**Background**

Technical colleges and small firms want a robot they can teach on and use for light handling. A small automation workshop builds it to order, mostly one per customer and about 40 a year. The product is a six-axis arm with an air gripper, on a short track sunk into a steel work table. It stands on a bench in a dry, guarded workshop cell.

**Goals**

- Carry 2 kg at the tool flange, gripper included.
- Reach at least 700 mm from shoulder to tool flange.
- Turn at least 140° each way at the base, and travel at least 160 mm along the table.
- Move every rotary axis at 90°/s or more.
- Return to a taught point within 0.2 mm.
- Grip round parts 30 mm across.
- If the electric power fails, the arm must not sink and the part must not drop.
- A college technician must be able to take out a faulty joint drive as one unit.

**Constraints**

- The customer's control cabinet holds the motor drivers and supplies 48 V DC at 400 W on average, 24 V DC for controls, and air at 6 bar.
- The tool mounting follows ISO 9409-1-31.5-4-M5, so that other tools fit.
- The table, with its plugs in place, stays within 750 x 950 mm.
- The work surface lies no more than 95 mm above the bench, with the track below it.
- The whole machine weighs no more than 70 kg.
- The maker is a machining and fabrication shop. It has no metal moulds or press dies for this product, and one fitter assembles each machine by hand.

---

**What the shoulder has to hold**

The worst pose is the arm stretched out level. The work then hangs 890 mm from the shoulder, and 2 kg there gives 2 x 9.81 x 0.89 = 17.5 N m. The arm's own drives weigh far more than the load. With them I estimate 70 N m at the shoulder and 33 N m at the elbow, to be confirmed by weighing. So the drives must be light for their torque.

**Gears without play**

A planetary gearbox with 3 arcminutes of play moves the work by 0.00087 x 890 = 0.8 mm, four times what the brief allows. I choose strain wave gears of 100:1 with hollow shafts and frameless motors. At 70% efficiency they give:

- Base and shoulder: 1.25 N m x 100 x 0.7 = 87 N m. I rate them at 85, against 70 needed at the shoulder. The base lifts nothing; it only accelerates the arm.
- Elbow and forearm roll: 0.7 x 100 x 0.7 = 49 N m, against 33 at the elbow.
- Wrist bend and tool roll: 0.25 x 100 x 0.7 = 17 N m. The load asks 2 x 9.81 x 0.307 = 6 N m of the wrist, and the last link adds about 3.

The roll joint could manage with the smallest gear, but its loom is 11.6 mm across and would not pass that gear's 9.5 mm sleeve. The medium size leaves 13 mm inside its liner.

**One cartridge, three sizes**

Each drive is a cartridge: output hub, crossed roller bearing, gear, motor, brake and encoder board. It slides into its link and unbolts as a unit. At the base, a 70 N m tipping moment loads the bearing with about 2 x 70 / 0.0643 = 2.2 kN, against a rating of 20.9 kN. A shim picked for each bearing ring sets the clamping, so the turned parts need no matched widths.

Six M5 screws of class 12.9 hold the large hubs by friction: 6 x 12 kN x 0.15 x 21 mm = 227 N m, above the 157 N m peak. A dowel backs them in a crash. But under each head the shoulder's aluminium cheek, and the clevis floor on the base's hub, would bear 12 kN / 33 mm² = 364 MPa. The cheek's 6061-T6 yields at 276 and the floor's S235 at 235. Before release the cheek must change to 7075-T6, or get a steel ring under the heads, and the floor must change to quenched and tempered 42CrMo4. The parts list wrongly gives the shoulder's six, M5 x 25, a brass finish: they too must be bought in blackened steel of class 12.9, as brass could not be tightened so far. Code discs on motor and output are both read by one board, so no position is lost with the power.

**Links as cast T-pieces**

All three links are a 100 mm barrel for a bending joint, with a 90 mm tube leaving it at a right angle. Welded tubes would need the same machining after a saddle cut and a weld, and milling from solid would cut away most of the block. Sand casting in A356 needs only patterns and cores, which suits 120 links a year. The walls are 4 mm in the barrel and 5 mm in the tube. The three ends are machined.

Hatches open the tube on the two sides near its neutral axis for lifting loads. Even 260 N m gives only about 11 MPa there, and sand-cast A356 yields at about 80 MPa even without heat treatment.

The forearm lies 105 mm beside the upper arm, and the last link steps back into line. The tubes pass with 12.6 mm between their hatches. A forked elbow would keep everything in one plane, but the fork would limit the fold and need a second bearing.

The clevis under the shoulder has aluminium cheeks 20 mm thick on a 12 mm steel floor. The shoulder's whole torque twists the floor, and aluminium would twist three times as far.

**Stops that give way once**

The controller ends each range, and 3° further on the first five joints meet pads of soft aluminium. At the base the stop pin meets 6.5 x 4 mm of the pad, which flows at 110 to 140 MPa. On a 58 mm radius that makes 166 to 211 N m. The drive's peak is 157 N m, and the pin's chamfer takes part of the 4 mm, so the drive might still crush the pad slowly. So might the forearm roll's: its lug meets 7.5 x 2.5 mm on a 35 mm radius, which makes 72 to 92 N m against a peak of 82. Both pads must be widened, or the two drives' peak torques lowered, before release. The groove, with room for the stop pin and pads, takes up 353° of the circle, which is why the base stops at ±160°.

**A track 80 mm high**

Cross bars, bed, rail blocks and carriage sides stack up as 6 + 10 + 30 + 34 = 80 mm, level with the frame. Two 20 mm rails lie 226 mm apart, with blocks at 100 mm along each. A 265 N m crash along the track puts 2.65 kN on a pair of blocks rated at 17.8 kN each.

The servo drives a 16 x 10 ball screw. In line with the screw it would stretch the table to about 780 mm, so I fold it back beside the track with a toothed belt. At 3,000 rpm the carriage runs at 500 mm/s, and 1.27 N m gives nearly 800 N before losses. I count on 600 N. Once an end switch has cut the drive, buffers stop the carriage within 8 mm, and the foot plate still has 9 mm to the table's edge.

**Cables through the twisting joints**

A loom outside the base joint would have to wrap through 320° between clevis and base. It therefore rises through the hollow of the base joint, and later through the roll joint, in PTFE liners. The shoulder, elbow and wrist get outside loops, clipped at one end and gripped by a grommet at the other. The loom is of loose robot cores without screens, because a jacketed cable would not stand the twist.

An energy chain behind the base carries power, signals and air to the carriage.

**Grip and power failure**

The 20 mm piston pulls with about 170 N at 6 bar. Two levers turn this into at least 60 N a jaw before friction. I count on half: 2 x 30 x 0.5 = 30 N of hold on rubber, against 16 N for a 1.6 kg part. That is 1.9 times the weight at rest, and counts no sudden stop. The body has no room for a wider piston, so before release a larger gripper with the same jaw travel must replace this one, and hold twice what the part asks in the hardest brake stop. What it adds in weight comes off the part. How hard that stop is, and from it the width of the new piston, has still to be worked out. The valve has two coils and stays as it was last set.

Spring brakes act on the motor shafts: 1.3 N m x 100 = 130 N m at the shoulder, against 70.

**How the rest is made and bought**

Hubs, housings and caps are turned. Plates are milled or laser cut, and covers are laser cut, then folded or rolled where they need it. The frame is welded tube. Gears, motors, bearings, brakes, rails, screw, valve and connectors are bought.

**Assembly and service**

1. Build and test the six cartridges on the bench.
2. Fit them to their links, and the base drive to its pedestal.
3. Add clevis, upper arm and shoulder cap, then lower this group into the base.
4. Build the track, screw it into the frame, lay the table top and bolt the robot to the carriage.
5. Hang the forearm, last link and gripper, draw in the loom, fit the connector plate, hood and energy chain, and take the zero positions.

The connector plate comes out with valve and base board attached. A selector and a hold-to-run button on it free one brake at a time.

**Check against the brief**

- 2 kg payload: to be tested; on estimated weights it takes 70 of 85 N m at the shoulder, 33 of 49 at the elbow and 9 of 17 at the wrist.
- Reach: met, 792 mm.
- Base turn: met, ±160°. Travel: met, 181 mm between the switches.
- Speed: set at 100°/s for the slowest axis, the shoulder; to be tested under load.
- Return within 0.2 mm: to be tested.
- 30 mm round parts: met; the fingers close on 26 to 35 mm.
- Power failure: missed. Brakes and valve hold arm and part at rest; how far the arm drops before the brakes close, and whether the part slips in the larger gripper as they do, is to be tested. If the air fails too, the part can drop: before release, a pilot-operated check valve with a hand vent must be added to trap the gripper's closing air. Its place, its pilot tube from the opening line and a vent within reach have to be worked out with the larger gripper, and how long it holds is to be tested. The model still has the smaller gripper and lacks the check valve and its vent.
- Drive out as one unit: met for all six, but the cables or air tubes that run through the drive or round its neck must be drawn out first.
- 48 V, 24 V and air at 6 bar: met; all motors are 48 V types, brakes, valve and switches take 24 V, and the grip is reckoned at 6 bar. 400 W: to be tested. All seven motors at full torque and speed would give about 1.4 kW at their shafts, so I set the controller to keep the mean drawn from the 48 V supply within 400 W.
- Tool flange: met, with four M5 threads on a 31.5 mm circle, a 20 mm recess and a 5 mm pin hole.
- Table: met, 662 x 847 mm with the main plug. Surface: met, 84 mm over the screw heads.
- Mass: 61 kg estimated, so met if weighing confirms it.
- No metal moulds or press dies: met, as the links are sand cast and the sheet is cut, then folded or rolled. One fitter by hand: not shown; the shoulder group and the robot have to be weighed, and lifted by a hoist if they are too heavy for one person.

Trade-offs I accept, with one exception:

- The shoulder tips by an estimated 1 mrad at full stretch, a steady sag of about 0.9 mm at the work.
- The outside loops can catch on things, and the unscreened cores need a noise test.
- Tool roll has no hard stop, so only the controller protects its air tubes.
- Pads must be changed after a crash. A drive that kept pushing at peak torque with the arm folded could pass the gear's momentary limit by about a tenth. That I do not accept: its driver's peak current must first be set low enough to keep the gear within the limit.
- The motor caps are longer than the drives need.

design.py (build123d, millimetres) builds the pieces and their assembly, and ends with product, the parts list, where each made piece names the folder of its shop programs. Its other words: bodies: what moves as one, the first standing still; joins: how the copies of a body hold; joints: a tree, each at 0 in the pose drawn; stops: copies that meet at the end of a range; loops: pins that close a linkage; couples: gears, screws, belts and cables; cables: drawn only; order: each copy with the way it comes from, and how far; show: about six seconds of the product at work; stands: false if it is held, hung or bolted down; mounted: what a wall, door or bench holds; yearly: how many are made in a year; spec: the ratings, loads, sizes and flows of such a product; drives: what moves each axis; tools: tool points with their payload; tolerances: datums, sizes and fits that matter, by piece. Part 1 of 5:

FILE: design.py
"""Six-axis tubular robot arm with an air gripper, on a short track that is sunk into a steel table."""

import math
from contextlib import contextmanager
from functools import cache
from types import SimpleNamespace as Sizes

from build123d import *


# Fits, on the diameter
SLIP = 0.03
SPIGOT = 0.08  # large spigots in the cast links
CENTRE = 0.01  # the registers that centre the three parts of a gear
LOOSE = 0.2  # covers
PRESS = 0.02
BOND = 0.05  # room for retaining compound
SEAT = 0.01  # k5 and H7 seats of bearings
LEAD = 0.5  # lead-in chamfer
SEAL_FIT = 0.2  # the rubber rim of a lip seal in its bore

# Metric screws, by thread; those that carry a joint's torque are of class 12.9, and are tightened with a torque wrench
PITCH = {2.5: 0.45, 3: 0.5, 4: 0.7, 5: 0.8, 6: 1, 12: 1}
CLEAR = {2.5: 2.9, 3: 3.4, 4: 4.5, 5: 5.5, 6: 6.6, 8: 9}
COUNTERBORE = {3: 6, 4: 8, 5: 9.5, 6: 11}
CAP_HEAD = {2.5: 4.5, 3: 5.5, 4: 7, 5: 8.5, 6: 10}
KEY = {2.5: 2, 3: 2.5, 4: 3, 5: 4, 6: 5}
BUTTON_HEAD = {3: (5.7, 1.65), 4: (7.6, 2.2)}
HEX_HEAD = {5: (8, 3.5), 6: (10, 4)}
SUNK_HEAD = 2.24  # ISO 10642, in thread diameters

J1_TURN = -23
J2_LEAN = -5
J3_BEND = 62
J5_BEND = 94
RANGE = dict(J1=160, J2=90, J3=135, J4=160, J5=110, J6=180)  # each way from the upright, stretched pose
OVERRUN = 3  # from the end of the range to the stop's pad

# Table
TABLE_X, TABLE_Y = (-354, 308), (-333, 437)
OPENING_X, OPENING_Y = (-237, 241), (-190, 388)
TABLE_T = 2
FRAME_H, FRAME_W, FRAME_WALL = 80, 40, 2
FRAME_X, FRAME_Y = (-315, 306), (-266, 432)  # over the tubes
TABLE_SCREW_X = 265  # from the frame's middle
RIVET_HOLE, RIVET_HEAD = 6.1, 7.1
BAR_W, BAR_T, BAR_X = 60, 6, (-130, 200)
BENCH_HOLE_Y = (-180, 345)

# Track
TRACK_Y = 22
TRACK_X = (-190, 244)  # between the end plates
TRAVEL = (-127, 78)  # from buffer to buffer
BED_W, BED_T = 316, 10
BED_TOP = BAR_T + BED_T
BED_SCREW_Y = (-132, -80, 80, 132)
END_W, END_LOW, END_TOP = 280, 2, 76
END_T = (20, 16)  # fixed and floating end
END_SCREW_Y, END_DOWEL_Y = (-132, -35, 35, 132), (-85, 85)
RAIL_Y, RAIL_L, RAIL_STEP, RAIL_X = 113, 420, 60, 25
RAIL_W, RAIL_H = 20, 17.5
BLOCK_X, BLOCK_L, BLOCK_W, BLOCK_H, BLOCK_HOLES = 50, 77.5, 44, 30, (36, 32)
CARRIAGE_X, CARRIAGE_L = 48, 196
SIDE_FOOT, SIDE_WEB = 10, (10, 26)  # the web's faces, from the rail's middle
FOOT_W, FOOT_T = 280, 10
FOOT_BOLT = (47, 130)
SCREW_Z, SCREW_D, SCREW_LEAD = 44, 16, 10
NUT_D, NUT_L, NUT_FLANGE, NUT_PCD = 28, 57, (48, 40, 10), 38
BRIDGE_T, BRIDGE_W, BRIDGE_Z, BRIDGE_SCREW_Y = 30, 160, (25, 72), (-112, -98, 98, 112)
BUFFER_D, BUFFER_L, BUFFER_Y, BUFFER_Z = 20, 20, 122, 58  # a pair takes 14 J in 8 mm; the carriage brings 7 J at full speed
BUFFER_SUNK, BUFFER_ROOM, BUFFER_STUD = 7, 25, 12  # in the fixed end plate
SWITCH_Y, SWITCH_L, SWITCH_W, SWITCH_AHEAD = 55, 28, 8, 12
FIXED_BEARING, FLOATING_BEARING = (12, 28, 8), (10, 26, 8)
SHIM = (22, 0.5)  # bore and usual thickness; picked at assembly, so that the motor plate nips the fixed pair
BELT_CENTRES, BELT_PITCH, BELT_W, PULLEY_TEETH = 200, 5, 9, 20
PULLEY_L, PULLEY_HUB, PULLEY_GAP = 20, 6, 9
SCREW_END, KEY_L, KEYS = 10, 16, {10: (3, 1.8), 14: (5, 3)}  # DIN 6885: width and depth in the shaft, by shaft
SERVO_W, SERVO_L, SERVO_PILOT, SERVO_PCD, SERVO_SHAFT = 60, 150, 50, 70, 14
SERVO_FLANGE, SERVO_CORNER, NUT_BAR = 8, 12, (10, 58, 5)  # the case's corners are hollow, for the screws and their driver
MOTOR_PLATE_SIZE, MOTOR_PLATE_X, MOTOR_PLATE_T, TENSION = (268, 64), -101, 6, 2
POST_L, GUARD_POST_Y = 26, (60, 150)
WALL_X, WALL_T, WALL_FLANGE, WALL_SCREW_X = (-195, 260), 2, 18, (-185, 0, 185)
STRIP_X, STRIP_W, STRIP_T, STRIP_SCREW_Y, STRIP_SCREW_IN = (-202, 260), 240, 2, 60, 6

# Energy chain behind the base, and the cabinet's connector in the frame's rear tube
CHAIN_Y, CHAIN_R, CHAIN_LOOP_X = 282, 75, 54
CHAIN_ROOM, CHAIN_W, CHAIN_H, CHAIN_END_L, CHAIN_SCREW_Y = (38, 17), 48, 23, 30, 10
CHAIN_END_X = (-45, -22)  # on the shelf, and on the carriage's arm
SHELF_W, SHELF_T, SHELF_END, SHELF_SCREW_Y = 60, 3, 10, 20
ARM_T, ARM_LOW, ARM_SCREW_X = 3, 78, 8
MAIN_SOCKET_X, INSERT_R = -90, 4

# Base
BASE_Z = FRAME_H + FOOT_T
BOX_L, BOX_W, BOX_H, SHEET = 365, 180, 148, 1.5
BOX_TOP = BASE_Z + BOX_H
BOX_SCREW_X = 142
BASE_T = 12
BASE_SCREWS = [(x, y) for x in (-35, 131) for y in (-72, 72)]
J1_X, J1_Z = 56, 249
PEDESTAL_D, PEDESTAL_PCD, PEDESTAL_SPIGOT, PEDESTAL_RIM = 118, 105, 92, 10
HEAD_D, HEAD_H, RACE_D = 136, 15, 128  # the pedestal's head, and the race in it for the stop pin of J1
STOP_PIN, STOP_PIN_OUT = (10, 18), 6.5  # under the clevis floor
ZERO_PIN, ZERO_AT = 5, 120  # J1 is at zero when a pin drops through the clevis floor into the pedestal
BASE_DOWEL, BASE_DOWEL_IN = (6, 14), 8  # from the pedestal down to the carriage, each seam is dowelled
BASE_DOWELS, SIDE_DOWEL_X = [(-18, -72), (114, 72)], 86
CHANNEL_W, CHANNEL_X, CHANNEL_H, CHANNEL_R = 38, -45, 30, 12  # the loom's way from the base into the hollow of J1
WELL_X, WELL_DEPTH, BASE_CLIP_X = (-15, 72), 8, -60  # room in the foot plate for its bend, and its clip
COLLAR_D, COLLAR_H = 150, 9
HOOD_X, HOOD_L, HOOD_W, HOOD_H, HOOD_MOUTH = -120, 84, 120, 38, (44, 30)
HOOD_BLOCK, HOOD_SCREW_Z = (24, 10, 12), 5
EDGE_LIP, EDGE_T = 3, 1  # rubber guard on the hood's mouth
SIGNAL_AT, SIGNAL_TURN, SIGNAL_THREAD, SIGNAL_PLUG = (-141, -32), 33, 20, (26, 16, 58)  # under the hood: diameter, height of its axis, length

# Connector plate on the base's rear; it comes out with the valve and the board. Places are (x, z) from its middle
PANEL_X, PANEL_Z, PANEL, PANEL_RIM, PANEL_SCREW = -62, 166, (230, 128, 6), 15, 7
POWER_SOCKET = Sizes(flange=(93, 43), holes=(83, 32), insert=(65, 35))  # heavy-duty connector, size 10 B
MAIN_SOCKET = Sizes(flange=(140, 43), holes=(130, 32), insert=(112, 35))  # size 24 B
SOCKET_AT, AIR_INLET, SELECTOR_AT, BUTTON_AT, EARTH_STUD = (-45, -21), (21, 30), (21, 2), (21, -20), (21, -40)
SIGNALS, SIGNAL_CLIP_AT = 10, (-23, 46)  # the signal cable, and the clip that keeps it out of the clevis's sweep
VALVE_AT, VALVE = (-46, 28), (100, 27, 18)
BOARD_T, SPACER_L = 1.6, 6
BASE_BOARD_AT, BASE_BOARD = (67, 0), (54, 76)
CLINCH_HOLE, CLINCH_NUT = 5.4, (7.9, 2)
BASE_PLUG, COIL_PLUGS = (0, 30), [(18, -12), (18, -25)]  # on the base board

# Junction board on the base plate, behind the connector plate's window; places are from its middle
JUNCTION_AT, JUNCTION = (-108, 46), (116, 54)
JUNCTION_INLET, SELECTOR_PLUG, BUTTON_PLUG = (-28, 16), (12, 18), (34, 18)
BRANCHES, BRANCH_STEP, BRANCH_Y = ("J1", "J2", "J3", "J4", "J5", "J6", "base board"), 14, -12

# Clevis
CLEVIS_W, CLEVIS_L, FLOOR_T, CHEEK_T = 96, 212, 12, 20
SHOULDER_Z = 349
CHEEK_H = SHOULDER_Z - J1_Z - FLOOR_T
CHEEK_SCREW, CHEEK_DOWEL = 36, 18
FAR_BEARING = (75, 95, 10)
FAR_SPIGOT, FAR_PLAY = 80, 1  # the shoulder cap's spigot in the far cheek, and the end play that its step leaves that bearing
FLOOR_CLIP, FLOOR_CLIP_TURN, BUSH_FLANGE = (10, -55), 245, (30, 1)

# Links: a barrel along z from its output end, and a tube along x
BARREL_D, BARREL_L, BARREL_BORE = 100, 158, 92
TUBE_D, TUBE_BORE, BLEND = 90, 80, 12
TUBE_SEAT, TUBE_SEAT_L, TUBE_SCREW = 82, 27, 13
SEAT_L, CAP_SEAT, CAP_SEAT_L = 14, 84, 12
CABLE_SLOT, GROMMET_T, GROMMET_SLANT = (54, 30), 1.5, 45
HATCH_T, HATCH_SPAN, HATCH_SCREW = 1.2, 52, 45
WINDOW_W, WINDOW_RIM, WINDOW_R = 50, 8, 10  # under the hatches
UPPER = Sizes(tube_at=74, length=238, hatch=(64, 197), screws=(77, 187), slot=(163, 75), tube_screws=(0, 90, 135, 225, 270))  # slot: angle and z
FORE = Sizes(tube_at=95, length=227, hatch=UPPER.hatch, screws=UPPER.screws, slot=(174, 87), tube_screws=(0, 40, 90, 270, 320))
LAST = Sizes(tube_at=95, length=166, hatch=(60, 123), screws=(88,), slot=(174, 84))
NOSE_D, NOSE_START, NOSE_BAND, NOSE_CONE, NOSE_TIP, NOSE_SCREW = 91, 139, 40, 28, 45, 11
NOSE_BORE, NOSE_SEAT = 86.5, 86.4
FLANGE_AT = 209
CAP_D, CAP_BORE, CAP_COLLAR, CAP_PCD = 78, 71, 8, 90
ELBOW_CAP_L, WRIST_CAP_L, SHOULDER_CAP_L = 86, 55, 59
SHOULDER_COLLAR, SHOULDER_CAP_PCD = (94, 6), 86

# Brackets: a round base on the tube's end, and a plate that carries the next hub
BRACKET_D, BRACKET_DISC, BRACKET_H = 96, 8, 19
PLATE_W, PLATE_T, PLATE_FACE, PLATE_AXIS = 87, 16, -2, 59
PLATE_SCREW_Y, PLATE_SCREW_Z = dict(J3=(-34, 34), J5=(-34, -23.5, 23.5, 34)), 14
FOOT_SCREW_X, FOOT_SCREW_Y = -11, (-24, -8, 8, 24)  # from below into the elbow's plate
POCKET, ARCH = (38, 20), (16, 26)
J4_SUNK, ROLL_BORE, ROLL_MOUTH = 18, 18, 5  # the roll hub's depth in the forearm; the way for the loom, and its mouth's depth
THICK_LOOM, THIN_LOOM = 19, 14  # in the sleeves of their loops, before and after the roll joint; they pass the joints' hollows bare
CLIP_W, CLIP_T, CLIP_TAB = 12, 1.5, 6
CLIP_AT = dict(J3=(-32, 50, 180), J5=(35, 32, 45))  # y, z and turn on the back of each plate

# Drive cartridges; z runs from the hub's face into the link. Each gear is packed with grease
HUB_T, PILOT_H, CAP_FRONT, GEAR_FRONT, MOUNT_FACE = 7, 3, 1, 8.5, 12
# Each ring of the output bearing is measured in its seat, and gets the shim that leaves NIP +-0.02 under its clamp disc or cap.
# The screws shut that gap: the ring is clamped, and disc and cap lie flat on hub and housing.
NIP, RING_SHIM, SHIM_STEP = 0.04, 0.3, 0.02
CAP_BACK = GEAR_FRONT - NIP
CLAMP_RING_T, CLAMP_RING_OVER, CLAMP_RING_R = 4, 2, 1.5  # under the flexspline's screws; its round edge leaves the diaphragm free
MOUNT_DOWEL, MOUNT_DOWEL_IN = (3, 12), 5  # clocks gear housing and cap on their link
DISC_T, BOSS_T, REGISTER_H, SEAL_W = 4, 4, 2, 4
ADAPTER_T, ADAPTER_L, FRONT_BEARING_AT = 6, 16, 8
MOTOR_WALL, MOTOR_FLOOR, NECK_RECESS, AIR_GAP = 3, 3.5, 1.5, 0.6
WASHER_H, SHIELD_FLOOR, SHIELD_SPIGOT, SHIELD_RIM = 1.6, 5, 9, 2
BRAKE_PCD, ENCODER_D, ENCODER_HOLE, PLUG_R, V_RING_L = 44, 56, 20.4, 23, 4.5
CODE_D, CODE_T, CODE_HUB, CODE_GAP, SENSOR_R, SENSOR_H = 34.5, 2, 4.5, 1.3, 13.48, 0.9  # nonius discs of 32 pole pairs, each 0.4 over its iC-MU150
SPLIT_AT, SPLIT_AHEAD, LEAD_AT = 110, 13, 138  # on the motors of J2, J3 and J5: where the strand parts, how far ahead of the brake, and where its thin lead lies
PHASE_PLUG, PHASE_PLUG_AT = (5.5, 24, 12), 6.5  # it lies across its brake, under a tie
TIE_W, TIE_T, TIE_HEAD = 3.6, 1.1, (3.5, 5, 5)
SHAFT_KEY, SHAFT_KEY_PLAY, SHAFT_KEY_AT = (3, 0.9), 0.1, 7.5  # the brake's hub and the motor's code disc slide on, keyed in a slot that starts so far behind the end shield
SLEEVE_BEARING, SLEEVE_KEY = (25, 32, 4), 3
CARRIER_D, CARRIER_ROOM, CARRIER_REACH, CARRIER_ARM, CARRIER_MOUTH = 37.5, 38.5, 26, (7, 6), 3
O_GROOVE = (2.6, 0.8)  # on the diameter, and deep: a 1 mm cord is squeezed by a fifth
LUG_W, LUG_PLAY, PAD_R = 9, 0.7, 1
# A lug, which runs so many degrees each way, meets a pad (width, thickness, degrees) of soft aluminium at each end of its groove.
# The pad flows at 110 to 140 MPa: above the drive's peak torque, and below what ratchets its gear. It is changed after a crash.
STOPS = dict(J1=Sizes(r=58, lug=5, groove=5.5, pad=(6.5, 5, 8.5)), J2=Sizes(r=38.5, lug=11, groove=6.5, pad=(8, 6, 25)), J3=Sizes(r=35, lug=7.5, groove=4.5, pad=(8, 4, 25)),
             J4=Sizes(r=35, lug=4.5, groove=4, pad=(7.5, 3, 9.5)), J5=Sizes(r=35, lug=7.5, groove=4.5, pad=(4.5, 4, 25)))
RATIO = 100
LARGE = Sizes(name="Large", hub=58, pilot=25, out_pcd=42, out_screw=5, dowel=(6, 14), roller=(50, 80, 13), roller_pitch=64.3, roller_d=4.9, shims=(62, 70), body=85,
              gear=25, spline=(85, 10), spline_pcd=75, spline_screw=(4, 25), register=66, teeth=63.5, cup=21.8,
              boss=40, boss_bore=20, boss_pcd=30, boss_screws=(8, 6, 25), shaft=25, shaft_bore=20.5, sleeve=19, seal=32,
              bearing=(25, 37, 7), neck=50, neck_pcd=44, stator=(70, 18), winding=5, gap=51, rotor_bore=30, brake=(56, 14.5))
MEDIUM = Sizes(name="Medium", hub=48, pilot=20, out_pcd=34, out_screw=4, dowel=(5, 12), roller=(40, 65, 10), roller_pitch=52, roller_d=3.8, shims=(50, 55), body=72,
               gear=20, spline=(70, 7.5), spline_pcd=62, spline_screw=(3, 20), register=54, teeth=50.8, cup=21.3,
               boss=32, boss_bore=16, boss_pcd=24, boss_screws=(8, 5, 20), shaft=20, shaft_bore=16.5, sleeve=15, seal=26,
               bearing=(20, 32, 7), neck=46, neck_pcd=39, stator=(60, 14), winding=4.5, gap=43, rotor_bore=25, brake=(52, 16))
SMALL = Sizes(name="Small", hub=48, pilot=20, out_pcd=34, out_screw=4, dowel=(5, 12), roller=(40, 65, 10), roller_pitch=52, roller_d=3.8, shims=(50, 55), body=72,
              gear=17, spline=(60, 6.5), spline_pcd=54, spline_screw=(3, 20), register=46, teeth=43.2, cup=21.4,
              boss=27.2, boss_bore=11, boss_pcd=19.5, boss_screws=(6, 5, 20), shaft=15, shaft_bore=12, sleeve=10.5, seal=22,
              bearing=(15, 28, 7), neck=42, neck_pcd=35, stator=(50, 8), winding=4, gap=35, rotor_bore=20, brake=(50, 14))
SLEEVE_WALL, SLEEVE_AT, LINER_WALL = 0.5, 2, 0.5  # where the loom twists, in J1 and J4, the sleeve is lined with PTFE
GUIDE_D, GUIDE_L, GUIDE_FLANGE = 16, 4, 1  # keeps the loom off the metal in the roll joint
BASE_MOUNT = Sizes(cap="Base bearing cap", d=BARREL_D, seat=85, pcd=92, screws=12, lug=0)
BIG_MOUNT = Sizes(cap="Large bearing cap", d=BARREL_D, seat=85, pcd=92, screws=12, lug=7)
BEND_MOUNT = Sizes(cap="Bend bearing cap", d=BARREL_D, seat=85, pcd=92, screws=8, lug=5)
ROLL_MOUNT = Sizes(cap="Roll bearing cap", d=78, seat=None, pcd=72, screws=8, lug=3.5)
TOOL_MOUNT = Sizes(cap="Tool bearing cap", d=86, seat=72, pcd=78, screws=8, lug=0)


def joint_sizes(name, g, mount, housing, neck=0):
    """Where the parts of a cartridge lie behind its hub's face; a longer neck leaves room for the loom."""
    j = Sizes(name=name, g=g, mount=mount, housing=housing, stop=STOPS.get(name), neck=ADAPTER_L + neck, disc=HUB_T + g.roller[2])
    j.spline = j.disc + DISC_T + g.cup
    j.adapter = j.spline + g.spline[1]
    j.motor = j.adapter + j.neck
    j.stack = j.motor + stack_at(g)
    j.rear_bearing = j.stack + g.stator[1] + 4
    j.brake = j.rear_bearing + g.bearing[2] + WASHER_H + SHIELD_FLOOR
    j.spacers = j.brake + g.brake[1]
    j.board = j.spacers + SPACER_L
    j.carrier = j.board + BOARD_T
    j.motor_disc, j.output_disc = j.board - CODE_GAP, j.carrier + CODE_GAP
    j.sleeve_end = j.output_disc + CODE_T + CODE_HUB
    j.end = j.sleeve_end + CARRIER_MOUTH
    return j


def stack_at(g):
    return MOTOR_FLOOR + 1 + g.winding


J1 = joint_sizes("J1", LARGE, BASE_MOUNT, "Large gear housing")
J2 = joint_sizes("J2", LARGE, BIG_MOUNT, "Large gear housing", neck=27)
J3 = joint_sizes("J3", MEDIUM, BEND_MOUNT, "J3 gear housing", neck=56)
J4 = joint_sizes("J4", MEDIUM, ROLL_MOUNT, "J4 gear housing")
J5 = joint_sizes("J5", SMALL, BEND_MOUNT, "J5 gear housing", neck=56)
J6 = joint_sizes("J6", SMALL, TOOL_MOUNT, "J6 gear housing")

# Tool flange, ISO 9409-1-31.5-4-M5
FLANGE_D, FLANGE_PCD, FLANGE_RECESS, FLANGE_PIN = 40, 31.5, 20, 5
FLANGE_L = FLANGE_AT - LAST.length - MOUNT_FACE

# Gripper: z from the body's base toward the fingers, which open along x
GRIP_W, GRIP_D, GRIP_H = 34, 26, 38
HOLDER_T, HOLDER_X, HOLDER_W, HOLDER_LEG, HOLDER_SCREW = 8, (-21, 19), 36, 38, (7.5, 13)
GROOVE_X, GROOVE = 4.2, (2.5, 1.5)
PORT_Z = (8.2, 19.7)
FACE_HOLE = (13, 20)  # the two spare mounting threads in the face
BORE, BORE_TOP, PLUG_D, PLUG_Z, ROD, ROD_SEAL = 20, 21, 21, (2.3, 6.5), 6, (9, 2.2)
RELIEF_D, RELIEF_Z, RING_LEAD = 20.6, 9.4, 20  # the piston's O-ring passes the lower port in a relief, and enters the bore over a cone of so many degrees
RING_LEAD_L = (RELIEF_D - BORE) / 2 / math.tan(math.radians(RING_LEAD))
PLUG_LEAD_D, PLUG_LEAD_R = 21.7, 0.5  # ISO 3601-2: the plug's O-ring goes in over two such cones with rounded feet, at the mouth and behind the circlip's groove
PLUG_LEAD_L = (PLUG_LEAD_D - PLUG_D) / 2 / math.tan(math.radians(RING_LEAD))
CHAMBER, CHAMBER_Z = (25, 9.2), 24.5
PIVOT_X, PIVOT_Z, LEVER_ARM, LEVER_T, LEVER_TIP, TONGUE = 7.5, 30, 10.5, 3, 4, 2.9
JAW_STROKE = 6
SWING = math.degrees(math.asin(JAW_STROKE / 2 / LEVER_ARM))
STROKE = 2 * PIVOT_X * math.tan(math.radians(SWING))
SLIDER_L, SLIDER = 28, 7
POST_X, POST_W, POST_H = (8, 13), 8.8, 27
GIB_H, GIB_SCREW = 9, (12.5, 10)
FINGER_W, FINGER_T, FINGER_Z, FINGER_SCREW_Z = 10, 6, (48, 98), (53, 61)
GRASP_Z, GRASP_R, GRASP_T = 90, 20.5, 6.5
PAD_T, PAD_RIB, PAD_RIB_AT = 1, 2, 17  # rubber on the fingers; its two ribs hold round work square

UP, DOWN = (Align.CENTER, Align.CENTER, Align.MIN), (Align.CENTER, Align.CENTER, Align.MAX)


# ---------------------------------------------------------------- places and holes


def facing(point, way):
    """A place on a face; its z points out of the metal."""
    return Plane(origin=point, z_dir=way).location


def on_top(z, *points):
    return [Pos(x, y, z) for x, y in points]


def from_below(z, *points):
    return [Pos(x, y, z) * Rot(180, 0, 0) for x, y in points]


def corners(x, y):
    return [(a * x, b * y) for a in (-1, 1) for b in (-1, 1)]


def circle(pcd, count, start=0):
    turns = [math.radians(start + 360 * k / count) for k in range(count)]
    return [(pcd / 2 * math.cos(a), pcd / 2 * math.sin(a)) for a in turns]


def radial(d, z, *angles):
    return [Rot(0, 0, a) * Pos(d / 2, 0, z) * Rot(0, 90, 0) for a in angles]


def sunk_by(depth, places):
    return [p * Pos(0, 0, -depth) for p in places]


def drilled(places, d, depth):
    with Locations(*places):
        Cylinder(d / 2, depth, align=DOWN, mode=Mode.SUBTRACT)


def tapped(places, size, engaged):
    """Blind threads for screws that go in so far."""
    thread = math.ceil(2 * (engaged + 1.5 * PITCH[size])) / 2
    drilled(places, size, thread)
    drilled(places, size - PITCH[size], thread + 2 * PITCH[size])


def counterbored(places, size, depth, head):
    drilled(places, CLEAR[size], depth)
    drilled(places, COUNTERBORE[size], head)


def countersunk(places, size, depth):
    drilled(places, CLEAR[size], depth)
    with Locations(*places):
        Cone(size / 2, SUNK_HEAD * size / 2, (SUNK_HEAD - 1) * size / 2, align=DOWN, mode=Mode.SUBTRACT)


def reamed(places, d, depth):
    """Blind holes for dowels."""
    drilled(places, d, depth)
    drilled(places, round(d) - 0.2, depth + 1)


def half_section(*points):
    """The half section of a round piece, from corners (diameter, z) or (diameter, z, chamfer)."""
    with BuildSketch(Plane.XZ) as section:
        Polygon(*[(d / 2, z) for d, z, *_ in points], align=None)
        for d, z, *edge in points:
            if edge:
                chamfer(section.vertices().sort_by_distance((d / 2, z, 0))[0], edge[0])
    return section.sketch


def ring_section(bore, d, low, high, edge=0.3):
    return half_section((bore, low, edge), (d, low, edge), (d, high, edge), (bore, high, edge))


def stop_arc(plane, r, width, start, end, corner=0):
    """A piece of the ring on which a joint's stop lies, between two angles."""
    with BuildSketch(plane) as sector:
        with BuildLine():
            inner = CenterArc((0, 0), r - width / 2, start, end - start)
            outer = CenterArc((0, 0), r + width / 2, start, end - start)
            Line(inner @ 0, outer @ 0)
            Line(inner @ 1, outer @ 1)
        make_face()
        if corner:
            fillet(sector.vertices(), corner)
    return sector.sketch


def stop_groove(plane, j):
    """The arc in which a joint's stop lug runs, with room for a pad at each end."""
    reach = RANGE[j.name] + OVERRUN + j.stop.lug + j.stop.pad[2]
    if j is J1:
        return stop_arc(plane, (RACE_D + PEDESTAL_SPIGOT) / 4, (RACE_D - PEDESTAL_SPIGOT) / 2, -reach, reach, 2.1)
    return stop_arc(plane, j.stop.r, LUG_W + 2 * LUG_PLAY, -reach, reach, 2.1)


def out_holes(g):
    return circle(g.out_pcd, 6)


def out_dowel(g):
    return 0, g.out_pcd / 2


def dowel_seat(places, g):
    """Where a hub's dowel enters the piece that it drives."""
    reamed(places, g.dowel[0] + 0.02, g.dowel[1] / 2 + 1)


def mount_holes(mount):
    return circle(mount.pcd, mount.screws, 180 / mount.screws)


def mount_dowel(mount):
    return mount.pcd / 2, 0


def lined_bore(g):
    return g.sleeve - 2 * SLEEVE_WALL - 2 * LINER_WALL


def hub_key(bore, low, high):
    """The key in the bore of a hub on the rotor shaft."""
    with Locations((0, bore / 2 - SHAFT_KEY[1], low)):
        Box(SHAFT_KEY[0] - SHAFT_KEY_PLAY, 2 * SHAFT_KEY[1], high - low, align=(Align.CENTER, Align.MIN, Align.MIN))


def spline_holes(g):
    return circle(g.spline_pcd, 12)


def boss_holes(g):
    return circle(g.boss_pcd, g.boss_screws[0], 180 / g.boss_screws[0])


def neck_holes(g):
    return circle(g.neck_pcd, 4, 45)


BRAKE_HOLES, SPACER_HOLES, SHIELD_SCREWS = circle(BRAKE_PCD, 3, 60), circle(BRAKE_PCD, 3), (30, 150, 270)
CAP_SCREW_AT = CAP_FRONT + 3.2


# ---------------------------------------------------------------- drive cartridges


def make_hub(g, flange=False):
    """Output hub; with flange, it runs on to the tool flange."""
    seat, back = g.roller[0] + SEAT, HUB_T + g.roller[2] - 0.1
    recess, bore, sleeve = HUB_T + g.roller[2] - REGISTER_H - NIP, g.sleeve - 2 * SLEEVE_WALL, g.sleeve + BOND
    if flange:
        front = [(bore, -4), (14, -4), (14, 6 - FLANGE_L), (FLANGE_RECESS, 6 - FLANGE_L), (FLANGE_RECESS, -FLANGE_L, LEAD), (FLANGE_D - SLIP, -FLANGE_L, LEAD), (FLANGE_D - SLIP, 0)]
    else:
        mouth = [(bore, GUIDE_L - PILOT_H + 0.1), (GUIDE_D, GUIDE_L - PILOT_H + 0.1), (GUIDE_D, -PILOT_H, LEAD)] if g is MEDIUM else [(bore, -PILOT_H, LEAD)]
        front = [*mouth, (g.pilot - SLIP, -PILOT_H, LEAD), (g.pilot - SLIP, 0)]
    with BuildPart() as hub:
        revolve(half_section(*front, (g.hub, 0, 0.8), (g.hub, HUB_T - RING_SHIM, 0.3), (seat, HUB_T - RING_SHIM), (seat, back, LEAD), (g.boss, back, LEAD), (g.boss, recess),
                             (sleeve, recess, LEAD), (sleeve, SLEEVE_AT), (bore, SLEEVE_AT)), Axis.Z)
        tapped(on_top(recess, *boss_holes(g)), g.boss_screws[1], g.boss_screws[2] - CLAMP_RING_T - BOSS_T - DISC_T - REGISTER_H)
        if flange:
            tapped(from_below(-FLANGE_L, *circle(FLANGE_PCD, 4, 45)), 5, 8)
            reamed(from_below(-FLANGE_L, (0, FLANGE_PCD / 2)), FLANGE_PIN + 0.02, 6.5)
        else:
            tapped(from_below(0, *out_holes(g)), g.out_screw, 10.5 if g is LARGE else 9)
            reamed(from_below(0, out_dowel(g)), g.dowel[0] - PRESS, g.dowel[1] / 2)
    return hub.part


def make_clamp_disc(g):
    """Clamps the inner ring of the output bearing, and centres the flexspline."""
    rim = DISC_T + 1.5
    with BuildPart() as disc:
        revolve(half_section((g.boss_bore, -REGISTER_H, 0.3), (g.boss - CENTRE, -REGISTER_H, LEAD), (g.boss - CENTRE, 0), (g.hub, 0, 0.3), (g.hub, rim, LEAD),
                             (g.boss, rim, LEAD), (g.boss, DISC_T), (g.boss_bore, DISC_T, 0.3)), Axis.Z)
        drilled(on_top(DISC_T, *boss_holes(g)), CLEAR[g.boss_screws[1]], DISC_T + REGISTER_H)
    return disc.part


def make_clamp_ring(g):
    """Takes the heads of the flexspline's screws, and bears on the cup only over its boss."""
    d = g.boss + CLAMP_RING_OVER
    with BuildPart() as ring:
        revolve(half_section((g.boss_bore, 0, 0.3), (d, 0), (d, CLAMP_RING_T, 0.3), (g.boss_bore, CLAMP_RING_T)), Axis.Z)
        fillet(ring.faces().sort_by(Axis.Z)[0].outer_wire().edges(), CLAMP_RING_R)
        drilled(on_top(CLAMP_RING_T, *boss_holes(g)), CLEAR[g.boss_screws[1]], CLAMP_RING_T)
    return ring.part


def make_bearing_cap(j):
    """Clamps the outer ring of the output bearing as it shuts on the gear housing, holds the lip seal, and carries the stop lug."""
    g, roll = j.g, j.mount is ROLL_MOUNT
    d, front = (TUBE_SEAT - SPIGOT, -J4_SUNK) if roll else (j.mount.d, CAP_FRONT)
    seal, bore, ring, shim = g.hub + 8, g.roller_pitch + 1, g.roller[1] + SLIP, HUB_T - RING_SHIM
    if g is LARGE:
        bore = seal - 1
    with BuildPart() as cap:
        revolve(half_section((seal, front, LEAD), (d, front, LEAD), (d, CAP_BACK, LEAD), (ring, CAP_BACK, 0.3), (ring, shim), (bore, shim),
                             (bore, CAP_FRONT + SEAL_W), (seal, CAP_FRONT + SEAL_W)), Axis.Z)
        counterbored(from_below(front, *mount_holes(j.mount)), 3, CAP_BACK - front, CAP_SCREW_AT - front)
        if j.mount.lug:
            extrude(stop_arc(Plane.XY.offset(front).rotated((0, 0, 45 * roll)), j.stop.r, LUG_W, -j.stop.lug, j.stop.lug, 1), amount=j.mount.lug, dir=(0, 0, -1))
        if roll:
            tapped(radial(d, TUBE_SCREW - J4_SUNK, *FORE.tube_screws), 5, 8)
        else:
            drilled(from_below(front, mount_dowel(j.mount)), MOUNT_DOWEL[0] + LOOSE, CAP_BACK - front)
    return cap.part


def make_stop_pad(j):
    """Drawn as it lies in one end of its groove; it is narrower than the groove, and has room to spread."""
    (width, t, degrees), start = j.stop.pad, RANGE[j.name] + OVERRUN + j.stop.lug
    with BuildPart() as pad:
        extrude(stop_arc(Plane.XY, j.stop.r, width, start, start + degrees, PAD_R), amount=t, dir=(0, 0, 1))
    return pad.part


def make_gear_housing(j):
    g, m = j.g, j.mount
    if m is ROLL_MOUNT:
        outside = [(m.d, j.disc, LEAD), (g.body, j.disc)]
    elif m.seat == g.body:
        outside = [(m.d, MOUNT_FACE, 0.3), (m.seat - SPIGOT, MOUNT_FACE), (m.seat - SPIGOT, j.disc), (g.body - 1, j.disc + 1)]
    else:
        outside = [(m.d, MOUNT_FACE, 0.3), (m.seat - SPIGOT, MOUNT_FACE), (m.seat - SPIGOT, MOUNT_FACE + 4, 1), (g.body, MOUNT_FACE + 4)]
    d, room = outside[-1][0], [(g.register, j.disc, 0.3)]
    if g is SMALL:
        outside += [(d, j.disc + 6), (g.spline[0] + 1, j.disc + 12)]
        d, room = outside[-1][0], [(g.register, j.disc + 7, LEAD), (MEDIUM.register, j.disc + 7), (MEDIUM.register, j.disc, 0.3)]
    with BuildPart() as housing:
        revolve(half_section((g.roller[1] + SEAT, GEAR_FRONT, LEAD), (m.d, GEAR_FRONT, 0.3), *outside, (d, j.spline, LEAD), (g.register + O_GROOVE[0], j.spline),
                             (g.register + O_GROOVE[0], j.spline - O_GROOVE[1]), (g.register, j.spline - O_GROOVE[1], 0.3), *room, (g.roller[1] + SEAT, j.disc)), Axis.Z)
        holes = from_below(GEAR_FRONT, *mount_holes(m))
        if m is ROLL_MOUNT:
            tapped(holes, 3, 7.7)
        else:
            drilled(holes, CLEAR[3], MOUNT_FACE - GEAR_FRONT)
            drilled(from_below(GEAR_FRONT, mount_dowel(m)), MOUNT_DOWEL[0] + 0.02, MOUNT_FACE - GEAR_FRONT)
        tapped(on_top(j.spline, *spline_holes(g)), g.spline_screw[0], g.spline_screw[1] - ADAPTER_T - g.spline[1])
    return housing.part


def make_motor_adapter(j):
    """Closes the gear, and carries the input seal, the front bearing and the motor."""
    g = j.g
    recess, seat, shoulder = REGISTER_H + 0.5, g.bearing[1] + PRESS, FRONT_BEARING_AT
    relief = [(seat + 0.5, j.neck, LEAD), (seat + 0.5, ADAPTER_L + 1), (seat, ADAPTER_L)] if j.neck > ADAPTER_L else [(seat, j.neck, LEAD)]
    d = g.spline[0] - (g is LARGE) + (g is SMALL)
    with BuildPart() as adapter:
        revolve(half_section((g.register + O_GROOVE[0], 0), (d, 0, 0.3), (d, ADAPTER_T, 0.3), (g.neck - SLIP, ADAPTER_T), (g.neck - SLIP, j.neck, LEAD), *relief,
                             (seat, shoulder), (g.seal - 1.5, shoulder), (g.seal - 1.5, recess + SEAL_W), (g.seal, recess + SEAL_W), (g.seal, recess, LEAD),
                             (g.register, recess), (g.register, O_GROOVE[1]), (g.register + O_GROOVE[0], O_GROOVE[1])), Axis.Z)
        drilled(on_top(ADAPTER_T, *spline_holes(g)), CLEAR[g.spline_screw[0]], ADAPTER_T)
        tapped(on_top(j.neck, *neck_holes(g)), 3, 6.5)
    return adapter.part


def motor_length(g):
    return stack_at(g) + g.stator[1] + 4 + g.bearing[2] + WASHER_H + SHIELD_FLOOR


def make_motor_housing(g):
    d, bore, end = g.stator[0] + 2 * MOTOR_WALL, g.stator[0] + BOND, motor_length(g) - SHIELD_RIM
    with BuildPart() as housing:
        revolve(half_section((g.rotor_bore + 4, 0, 0.3), (g.neck, 0), (g.neck, -NECK_RECESS, LEAD), (d, -NECK_RECESS, 1), (d, end, 0.3), (bore, end, LEAD),
                             (bore, stack_at(g)), (g.stator[0] - 2, stack_at(g)), (g.stator[0] - 2, MOTOR_FLOOR), (g.rotor_bore + 4, MOTOR_FLOOR, 0.3)), Axis.Z)
        countersunk(on_top(MOTOR_FLOOR, *neck_holes(g)), 3, MOTOR_FLOOR)
        countersunk(radial(d, end - SHIELD_SPIGOT / 2, *SHIELD_SCREWS), 3, MOTOR_WALL + 1)
        drilled(radial(d, stack_at(g) + g.stator[1] + 3.3, 180), 6.5, MOTOR_WALL + 1)  # for the stator's leads
    return housing.part


def make_end_shield(g):
    """Its origin is the face that carries the brake."""
    d, spigot, seat = g.stator[0] + 2 * MOTOR_WALL, g.stator[0] + BOND - SLIP, g.bearing[1] + PRESS
    front, nose = -SHIELD_RIM - SHIELD_SPIGOT, -SHIELD_FLOOR - WASHER_H - g.bearing[2]
    with BuildPart() as shield:
        revolve(half_section((g.shaft + 1.5, 0, 0.3), (d, 0, LEAD), (d, -SHIELD_RIM), (spigot, -SHIELD_RIM), (spigot, front, LEAD), (seat + 6, front),
                             (seat + 6, nose, 0.3), (seat, nose, LEAD), (seat, -SHIELD_FLOOR), (g.shaft + 1.5, -SHIELD_FLOOR)), Axis.Z)
        tapped(on_top(0, *BRAKE_HOLES), 3, 6)
        tapped(radial(spigot, -SHIELD_RIM - SHIELD_SPIGOT / 2, *SHIELD_SCREWS), 3, 5)
    return shield.part


def shaft_seats(g):
    """Tight for the wave generator and the front bearing, which go on while both ends are free; rotor, rear bearing and brake slide on."""
    return g.shaft - 1 + PRESS, g.shaft + SEAT, g.rotor_bore - BOND, g.shaft - PRESS, g.shaft - 1 - SLIP


def shaft_slot(j):
    """From the middle of the slot's round end to the shaft's end."""
    return j.brake + SHAFT_KEY_AT - j.spline, j.motor_disc - CODE_T - j.spline


def make_rotor_shaft(j):
    """Hollow; its origin is the end in the wave generator."""
    g, z = j.g, lambda depth: depth - j.spline
    (nose, front, rotor, rear, tail), waist, (slot, end) = shaft_seats(g), g.shaft + 3, shaft_slot(j)
    cam, shoulder, magnets = g.spline[1] - 0.3, z(j.adapter + FRONT_BEARING_AT + g.bearing[2]), z(j.stack - 2)
    with BuildPart() as shaft:
        revolve(half_section((g.shaft_bore, 0), (nose, 0, 0.3), (nose, cam), (front, cam, 0.2), (front, shoulder), (waist, shoulder, 0.2),
                             (waist, magnets - 1.5), (rotor + 2, magnets - 1.5, 0.3), (rotor + 2, magnets), (rotor, magnets), (rotor, z(j.rear_bearing - 2), LEAD),
                             (waist, z(j.rear_bearing - 2)), (waist, z(j.rear_bearing), 0.2), (rear, z(j.rear_bearing)), (rear, z(j.brake + 0.5), 0.2),
                             (tail, z(j.brake + 0.5)), (tail, end, 0.3), (g.shaft_bore, end)), Axis.Z)
        with BuildSketch(Plane.XZ):
            SlotCenterPoint((0, end), (0, slot), SHAFT_KEY[0])
        extrude(amount=-g.shaft, mode=Mode.SUBTRACT)
    return shaft.part


def make_loom_guide():
    """Its flange lies shut in between the roll hub and the wrist bracket; its mouth is flared."""
    mouth, spigot, flange, body = PILOT_H + ROLL_MOUTH - J4_SUNK, GUIDE_D - 0.1, MEDIUM.pilot - LOOSE, ROLL_BORE - 0.1
    with BuildPart() as guide:
        revolve(half_section((lined_bore(MEDIUM), GUIDE_L), (spigot, GUIDE_L, 0.3), (spigot, 0), (flange, 0), (flange, -GUIDE_FLANGE), (body, -GUIDE_FLANGE), (body, mouth),
                             (body - 1.6, mouth), (lined_bore(MEDIUM), -3)), Axis.Z)
    return guide.part


def make_sleeve(j):
    """Turns with the hub, guards the cables, and drives the output's code disc by a notch, which is glued in line with the hub's dowel."""
    length = j.sleeve_end - SLEEVE_AT
    with BuildPart() as sleeve:
        Cylinder(j.g.sleeve / 2, length, align=UP)
        Hole(j.g.sleeve / 2 - SLEEVE_WALL)
        with BuildSketch(Plane.XZ):
            with Locations((0, length)):
                SlotOverall(3 * SLEEVE_KEY, SLEEVE_KEY, rotation=90)
        extrude(amount=-j.g.sleeve, mode=Mode.SUBTRACT)
    return sleeve.part


def make_sleeve_carrier(g):
    """Stands on the encoder board, and holds the bearing of the sleeve's rear end; its flared mouth keeps the cables off the sleeve's edge, and a liner in."""
    (_, seat, w), (arm_w, arm_h), bore = SLEEVE_BEARING, CARRIER_ARM, g.sleeve - 2 * SLEEVE_WALL if g is SMALL else lined_bore(g)
    floor = CODE_GAP + CODE_T + CODE_HUB
    front, top, d = floor - w, floor + CARRIER_MOUTH, 2 * CARRIER_REACH
    with BuildPart() as carrier:
        revolve(half_section((CARRIER_ROOM, 0), (d, 0), (d, arm_h), (CARRIER_D, arm_h), (CARRIER_D, top, LEAD), (bore + 4.4, top), (bore + 1.2, top - 0.8), (bore, top - 2), (bore, floor + 0.5),
                             (seat - 2.5, floor + 0.5), (seat - 2.5, floor), (seat - BOND, floor), (seat - BOND, front, 0.3), (CARRIER_ROOM, front)), Axis.Z)
        with BuildSketch() as outline:
            Circle(CARRIER_D / 2)
            with PolarLocations(0, 3):
                Rectangle(CARRIER_REACH + 1, arm_w, align=(Align.MIN, Align.CENTER))
            fillet([v for v in outline.vertices() if math.hypot(v.X, v.Y) < CARRIER_REACH], 3.2)
        extrude(amount=top, mode=Mode.INTERSECT)
        drilled(on_top(arm_h, *SPACER_HOLES), 3.2, arm_h)
    return carrier.part


def make_encoder_board():
    with BuildPart() as board:
        Cylinder(ENCODER_D / 2, BOARD_T, align=UP)
        Hole(ENCODER_HOLE / 2)
        drilled(on_top(BOARD_T, *SPACER_HOLES), 3.2, BOARD_T)
    return board.part


# ---------------------------------------------------------------- bought parts of the cartridges


def make_circular_spline(g):
    # The fine teeth are drawn as smooth faces
    (d, w), bore, register = g.spline, 1.002 * g.teeth, g.register - CENTRE
    with BuildPart() as spline:
        revolve(half_section((bore, -REGISTER_H), (register, -REGISTER_H, LEAD), (register, 0), (d - BOND, 0, LEAD), (d - BOND, w, LEAD), (register, w),
                             (register, w + REGISTER_H, LEAD), (bore, w + REGISTER_H)), Axis.Z)
        drilled(on_top(w, *spline_holes(g)), CLEAR[g.spline_screw[0]], w)
    return spline.part


def make_flexspline(g):
    d, t, top = 0.993 * g.teeth, 0.012 * g.teeth, g.cup + g.spline[1]
    with BuildPart() as cup:
        revolve(half_section((g.boss_bore, 0), (g.boss - CENTRE, 0, LEAD), (g.boss - CENTRE, BOSS_T - t), (d - t, BOSS_T - t, 2), (d - t, g.cup - t), (d, g.cup), (d, top),
                             (d - 3 * t, top), (d - 3 * t, BOSS_T, 1.6), (g.boss_bore, BOSS_T)), Axis.Z)
        drilled(on_top(BOSS_T, *boss_holes(g)), CLEAR[g.boss_screws[1]], BOSS_T)
    return cup.part


def make_wave_generator(g):
    # Hollow-shaft type; its ellipse of a few tenths is drawn round
    w, ball, row = g.spline[1] - 0.3, 0.07 * g.teeth, 0.82 * g.teeth
    with BuildPart() as cam:
        revolve(half_section((g.shaft - 1, 0, 0.3), (0.95 * g.teeth, 0, 0.3), (0.95 * g.teeth, w, 0.3), (row + ball, w), (row + ball, w / 2), (row - ball, w / 2),
                             (row - ball, w), (g.shaft - 1, w, 0.3)), Axis.Z)
        with Locations(*on_top(w / 2, *circle(row, 23))):
            Cylinder(0.4 * ball, 0.4 * w, align=UP)  # the balls of the thin bearing
    return cam.part


def make_roller_outer_ring(g):
    (_, d, w), bore, h = g.roller, g.roller_pitch + 0.5, 0.707 * g.roller_d
    with BuildPart() as ring:
        revolve(half_section((bore, 0), (d, 0, LEAD), (d, w, LEAD), (bore, w), (bore, w / 2 + h), (bore + 2 * h, w / 2), (bore, w / 2 - h)), Axis.Z)
    return ring.part


def make_roller_inner_ring(g):
    # The row of crossed rollers is drawn as one ridge on this ring
    (bore, _, w), p, h = g.roller, g.roller_pitch, 0.707 * g.roller_d
    with BuildPart() as ring:
        revolve(half_section((bore, 0, LEAD), (p - 0.5, 0), (p - 0.5, w / 2 - h), (p, w / 2 - h), (p + 2 * h, w / 2), (p, w / 2 + h), (p - 0.5, w / 2 + h), (p - 0.5, w), (bore, w, LEAD)), Axis.Z)
    return ring.part


def shim_sizes(g, outer):
    return (g.shims[1], g.roller[1]) if outer else (g.roller[0], g.shims[0])


def make_ring_shim(g, outer):
    bore, d = shim_sizes(g, outer)
    with BuildPart() as shim:
        Cylinder((d - LOOSE) / 2, RING_SHIM, align=DOWN)
        Hole((bore + LOOSE) / 2)
    return shim.part


def liner_ends(j):
    return GUIDE_L - PILOT_H + 0.3 if j is J4 else -PILOT_H, j.sleeve_end


def make_liner(j):
    """Lies shut in between the sleeve carrier and the floor bush or loom guide."""
    low, high = liner_ends(j)
    with BuildPart() as liner:
        Cylinder((lined_bore(j.g) - BOND) / 2 + LINER_WALL, high - low, align=DOWN)
        Hole(lined_bore(j.g) / 2)
    return liner.part


def race(sizes):
    """The diameter at which the two rings of a ball bearing are parted."""
    return sizes[0] + 0.32 * (sizes[1] - sizes[0])


def make_inner_ring(sizes):
    # The row of balls is drawn as one ridge on this ring
    (bore, _, w), d = sizes, race(sizes)
    with BuildPart() as ring:
        revolve(half_section((bore, 0, 0.3), (d, 0), (d, w / 2 - 0.9), (d + 1.8, w / 2), (d, w / 2 + 0.9), (d, w), (bore, w, 0.3)), Axis.Z)
    return ring.part


def make_outer_ring(sizes):
    """With its shields."""
    (bore, d, w), gap = sizes, race(sizes) + 0.1
    land = d - 0.3 * (d - bore)
    with BuildPart() as ring:
        revolve(half_section((gap, 0.3), (land, 0.3), (land, 0), (d, 0, 0.3), (d, w, 0.3), (land, w), (land, w - 0.3), (gap, w - 0.3),
                             (gap, w / 2 + 0.9), (gap + 1.8, w / 2), (gap, w / 2 - 0.9)), Axis.Z)
    return ring.part


def make_stator_stack(g):
    d, length = g.stator
    with BuildPart() as stack:
        revolve(half_section((g.gap, 0), (d, 0, 0.3), (d, length, 0.3), (g.gap, length)), Axis.Z)
        with PolarLocations(g.gap / 2, 12):
            Box(2.4, 1.2, length, align=UP, mode=Mode.SUBTRACT)  # slot mouths
    return stack.part


def make_stator_windings(g):
    d, length = g.stator
    with BuildPart() as windings:
        for face, tip in ((0, -g.winding), (length, length + g.winding)):
            revolve(half_section((g.gap + 2.6, face), (d - 4, face), (d - 4, tip, 1.2), (g.gap + 2.6, tip, 1.2)), Axis.Z)
    return windings.part


def make_rotor(g):
    d, length = g.gap - 2 * AIR_GAP, g.stator[1] + 4
    with BuildPart() as rotor:
        revolve(half_section((g.rotor_bore, 0, 0.3), (d, 0), (d, length), (g.rotor_bore, length, 0.3)), Axis.Z)
        with PolarLocations(d / 2, 14):
            Box(4, 0.6, length, align=UP, mode=Mode.SUBTRACT)  # between the magnets
    return rotor.part


def make_brake_body(g):
    """Friction plate, armature, springs and coil."""
    (d, h), bore = g.brake, g.shaft + 4
    with BuildPart() as body:
        revolve(half_section((bore, 0), (d, 0, LEAD), (d, 5.5), (d - 2, 5.5), (d - 2, 6), (d, 6), (d, h, LEAD), (bore, h), (bore, 5.2), (39, 5.2), (39, 2), (bore, 2)), Axis.Z)
        drilled(on_top(h, *BRAKE_HOLES), CLEAR[3], h)
        drilled(on_top(h, *SPACER_HOLES), 3, 7)
    return body.part

def make_brake_disc(g):
    """Its keyed hub lies between the shaft's shoulder and the code disc."""
    bore, hub, end = g.shaft - 1, g.shaft + 3, g.brake[1] - 2
    with BuildPart() as disc:
        revolve(half_section((bore, 0.5, 0.2), (hub, 0.5), (hub, 2.1), (38, 2.1), (38, 5.1), (hub, 5.1), (hub, end), (bore, end, 0.3)), Axis.Z)
        hub_key(bore, SHAFT_KEY_AT, end)
    return disc.part


def make_motor_disc(g):
    """Its magnetised face is the origin, and its steel back screens it. It is keyed; a dab of weak compound holds it at a depth gauge, and lets go to a hand puller."""
    bore, hub, back = g.shaft - 1, g.shaft + 3, -CODE_T - CODE_HUB
    with BuildPart() as disc:
        revolve(half_section((g.shaft_bore, 0), (CODE_D, 0, 0.3), (CODE_D, -CODE_T, 0.3), (hub, -CODE_T), (hub, back, 0.3), (bore, back, 0.3), (bore, 0.5 - CODE_T),
                             (g.shaft_bore, 0.5 - CODE_T)), Axis.Z)
        hub_key(bore, back, -CODE_T)
    return disc.part


def make_output_disc(g):
    """Its key puts it back at the same angle after a change of the board; weak retaining compound holds it at its depth."""
    bore, hub, top = g.sleeve + SLIP, SLEEVE_BEARING[0] - SEAT, CODE_T + CODE_HUB
    with BuildPart() as disc:
        revolve(half_section((bore, 0, 0.3), (CODE_D, 0, 0.3), (CODE_D, CODE_T, 0.3), (hub, CODE_T), (hub, top, 0.3), (bore, top)), Axis.Z)
        with Locations((0, g.sleeve / 2 - SLEEVE_WALL, top)):
            Box(SLEEVE_KEY - SLIP, 1, SLEEVE_KEY - 0.5, align=(Align.CENTER, Align.MIN, Align.MAX))
    return disc.part


def make_phase_plug():
    """Both halves, mated; it lies on the brake at x = 0, and its leads leave along y."""
    t, length, width = PHASE_PLUG
    with BuildPart() as plug:
        with BuildSketch(Plane.XZ):
            RectangleRounded(t, width, 2, align=(Align.MAX, Align.CENTER))
        extrude(amount=length / 2, both=True)
    return plug.part


def make_cable_tie(d, cable=0, at=180, plug=False):
    """Drawn closed round a housing or a loom, a cable that lies on it at an angle, and the phase plug at -x."""
    with BuildSketch() as held:
        Circle(d / 2)
        if cable:
            with PolarLocations((d + cable) / 2 - 0.1, 1, at):
                Circle(cable / 2 + 0.1)
        if plug:
            Rectangle(d / 2 + PHASE_PLUG[0], PHASE_PLUG[1], align=(Align.MAX, Align.CENTER))
        if cable or plug:
            make_hull(mode=Mode.REPLACE)
    with BuildPart() as tie:
        with BuildSketch():
            add(held.sketch)
            offset(amount=TIE_T)
        extrude(amount=TIE_W / 2, both=True)
        with Locations((d / 2 + 0.5, 0, 0)):
            Box(*TIE_HEAD, align=(Align.MIN, Align.CENTER, Align.CENTER))
        extrude(held.sketch, amount=TIE_W, both=True, mode=Mode.SUBTRACT)
    return tie.part


def make_v_ring(g):
    """Stretched over the sleeve, its lip runs on the wave generator at z = 0, and keeps the grease out of the hollow shaft."""
    d = g.sleeve
    with BuildPart() as ring:
        revolve(half_section((d - 0.3, -V_RING_L), (d + 4, -V_RING_L), (d + 6, -2.2), (d + 2, -2.2), (d + 7.5, -0.3), (d + 6.8, 0.3), (d - 0.3, -2)), Axis.Z)
    return ring.part


def make_lip_seal(shaft, d, w=SEAL_W, lip=0.2, fit=PRESS):
    """Its open side, toward the grease, is +z."""
    h = d - shaft
    with BuildPart() as seal:
        revolve(half_section((shaft + 0.2 * h, 0), (d + fit, 0, 0.4), (d + fit, w, 0.4), (d - 0.3 * h, w), (d - 0.3 * h, 0.35 * w), (shaft + 0.4 * h, 0.35 * w),
                             (shaft + 0.35 * h, 0.9 * w), (shaft + 0.1 * h, 0.9 * w), (shaft - lip, 0.7 * w), (shaft + 0.2 * h, 0.3 * w)), Axis.Z)
    return seal.part


def make_o_ring(bore, cord):
    with BuildPart() as ring:
        Torus((bore + cord) / 2, cord / 2)
    return ring.part


def make_wave_washer(g):
    """Three waves, at its working height."""
    t, d = 0.4, g.bearing[1] - 0.9
    rise, turns = (WASHER_H - t) / 2, [math.radians(10 * k) for k in range(36)]
    rims = [Edge.make_spline([(r * math.cos(a), r * math.sin(a), rise * (1 + math.cos(3 * a))) for a in turns], periodic=True) for r in (d / 2 - 2.4, d / 2)]
    with BuildPart() as washer:
        extrude(Face.make_surface_from_curves(*rims), amount=t, dir=(0, 0, 1))
    return washer.part


def make_spacer(size, length):
    """Hexagon spacer with a stud at one end."""
    with BuildPart() as spacer:
        with BuildSketch():
            RegularPolygon({3: 5.5, 4: 7}[size] / 2, 6, major_radius=False)
        extrude(amount=length)
        Cylinder(size / 2, 6, align=DOWN)
        drilled([Pos(0, 0, length)], size, min(2 * size, length - 1))
    return spacer.part


def make_screw(standard, size, length):
    """The face that bears on the work is at the origin; a countersunk or set screw has its top there."""
    top, socket, shank = 0, KEY[size] if standard == "ISO4762" else KEY[size] * 0.8, [(size, -length, 0.12 * size), (0, -length)]
    with BuildPart() as screw:
        if standard == "ISO4762":
            top, head = size, [(0, size), (CAP_HEAD[size], size, 0.1 * size), (CAP_HEAD[size], 0), (size, 0)]
        elif standard == "ISO7380":
            d, top = BUTTON_HEAD[size]
            head = [(0, top), (0.5 * d, top), (0.8 * d, 0.62 * top), (d, 0.15 * top), (d, 0), (size, 0)]
        elif standard == "ISO10642":
            head = [(0, 0), (SUNK_HEAD * size, 0), (size, -(SUNK_HEAD - 1) * size / 2)]
        else:
            socket, head = size / 2, [(0, 0), (size, 0)]
        revolve(half_section(*head, *shank), Axis.Z)
        with BuildSketch(Plane.XY.offset(top)):
            RegularPolygon((HEX_HEAD[size][0] if standard == "ISO4017" else socket) / 2, 6, major_radius=False)
        if standard == "ISO4017":
            extrude(amount=HEX_HEAD[size][1])
        else:
            extrude(amount=-0.4 * size, mode=Mode.SUBTRACT)
    return screw.part


def make_nut(size, across, height):
    with BuildPart() as nut:
        with BuildSketch():
            RegularPolygon(across / 2, 6, major_radius=False)
        extrude(amount=height)
        Hole(size / 2)
    return nut.part


def make_clinch_nut():
    d, h = CLINCH_NUT
    with BuildPart() as nut:
        revolve(half_section((4, -0.9), (CLINCH_HOLE, -0.9), (CLINCH_HOLE, 0), (d, 0), (d, h), (4, h)), Axis.Z)
    return nut.part


def make_rivet_nut():
    """As set, with its fold behind the tube's wall."""
    fold = -FRAME_WALL - 1.2
    with BuildPart() as nut:
        revolve(half_section((4.7, 0), (RIVET_HEAD, 0), (RIVET_HOLE, -0.5), (RIVET_HOLE, -FRAME_WALL), (8, -FRAME_WALL), (8, fold, 0.3), (RIVET_HOLE, fold),
                             (RIVET_HOLE, -8.5, 0.4), (4, -8.5), (4, -FRAME_WALL), (4.7, -FRAME_WALL)), Axis.Z)
    return nut.part


def make_dowel(d, length):
    with BuildPart() as pin:
        revolve(half_section((0, 0), (d, 0, 0.1 * d), (d, length, 0.1 * d), (0, length)), Axis.Z)
    return pin.part


# ---------------------------------------------------------------- links


def tube_frame(link, at):
    """On the tube's axis, z outward; its x points to the barrel's output end."""
    return Pos(at, 0, link.tube_at) * Rot(0, 90, 0)


def link_skin(link, stock=0):
    """Barrel and tube, blended; stock lengthens their ends."""
    with BuildPart() as skin:
        with Locations((0, 0, -stock)):
            Cylinder(BARREL_D / 2, BARREL_L + 2 * stock, align=UP)
        with Locations(tube_frame(link, 0)):
            Cylinder(TUBE_D / 2, link.length + stock, align=UP, rotation=(0, 0, 70))
        fillet([e for e in skin.edges() if e.geom_type not in (GeomType.CIRCLE, GeomType.LINE)], BLEND)
    return skin.part


def link_room(link, stock=0, prints=0):
    """The hollow of a link; stock narrows its seats, and prints carries it on past the three ends."""
    s, low, high, tip = 2 * stock, -prints, BARREL_L + prints, link.length + prints
    mouth = () if prints else (0.8,)
    barrel = [(0, low), (BIG_MOUNT.seat - s + 2 * sum(mouth), low), (BIG_MOUNT.seat - s, low + 0.8), (BIG_MOUNT.seat - s, SEAT_L - 2.5 * stock), (BARREL_BORE, SEAT_L + 9)]
    if link is not UPPER:
        barrel += [(BARREL_BORE, BARREL_L - CAP_SEAT_L - 9), (CAP_SEAT - s, BARREL_L - CAP_SEAT_L + 2.25 * stock)]
    else:
        barrel += [(BARREL_BORE, BARREL_L - FAR_BEARING[2]), (FAR_BEARING[1] - SEAT - s, BARREL_L - FAR_BEARING[2] + stock / 2)]
    tube = [(0, 0), (TUBE_BORE, 0)]
    if link is LAST:
        tube += [(TUBE_BORE, NOSE_START - 9), (TOOL_MOUNT.seat - s, NOSE_START + 2.25 * stock)]
    else:
        tube += [(TUBE_BORE, link.length - TUBE_SEAT_L), (TUBE_SEAT - s, link.length - TUBE_SEAT_L + stock / 2)]
    for rows, end in ((barrel, high), (tube, tip)):
        d = rows[-1][0]
        rows += [(d, end - 0.8), (d + 2 * sum(mouth), end), (0, end)]
    with BuildPart() as room:
        revolve(half_section(*barrel), Axis.Z)
        frame = tube_frame(link, 0) * Rot(0, 0, 70)
        revolve(frame * half_section(*tube), Axis(frame.position, (1, 0, 0)))
    return room.part


def hatch_screws(link, d=TUBE_D):
    angles = [side + turn for side in (0, 180) for turn in (-HATCH_SCREW, HATCH_SCREW)]
    return [tube_frame(link, 0) * p for at in link.screws for p in radial(d, at, *angles)]


def tube_screws(link):
    return [tube_frame(link, link.length) * p for p in radial(TUBE_D, -TUBE_SCREW, *link.tube_screws)]


def slot_frame(link):
    """On the barrel's axis, z toward the cable slot and x along it."""
    angle, z = link.slot
    return Rot(0, 0, angle) * Pos(0, 0, z) * Rot(0, 90, 0) * Rot(0, 0, 90)


NOSE_SCREWS = (60, 180, 300)
CAP_HOLES = circle(CAP_PCD, 4, 45)
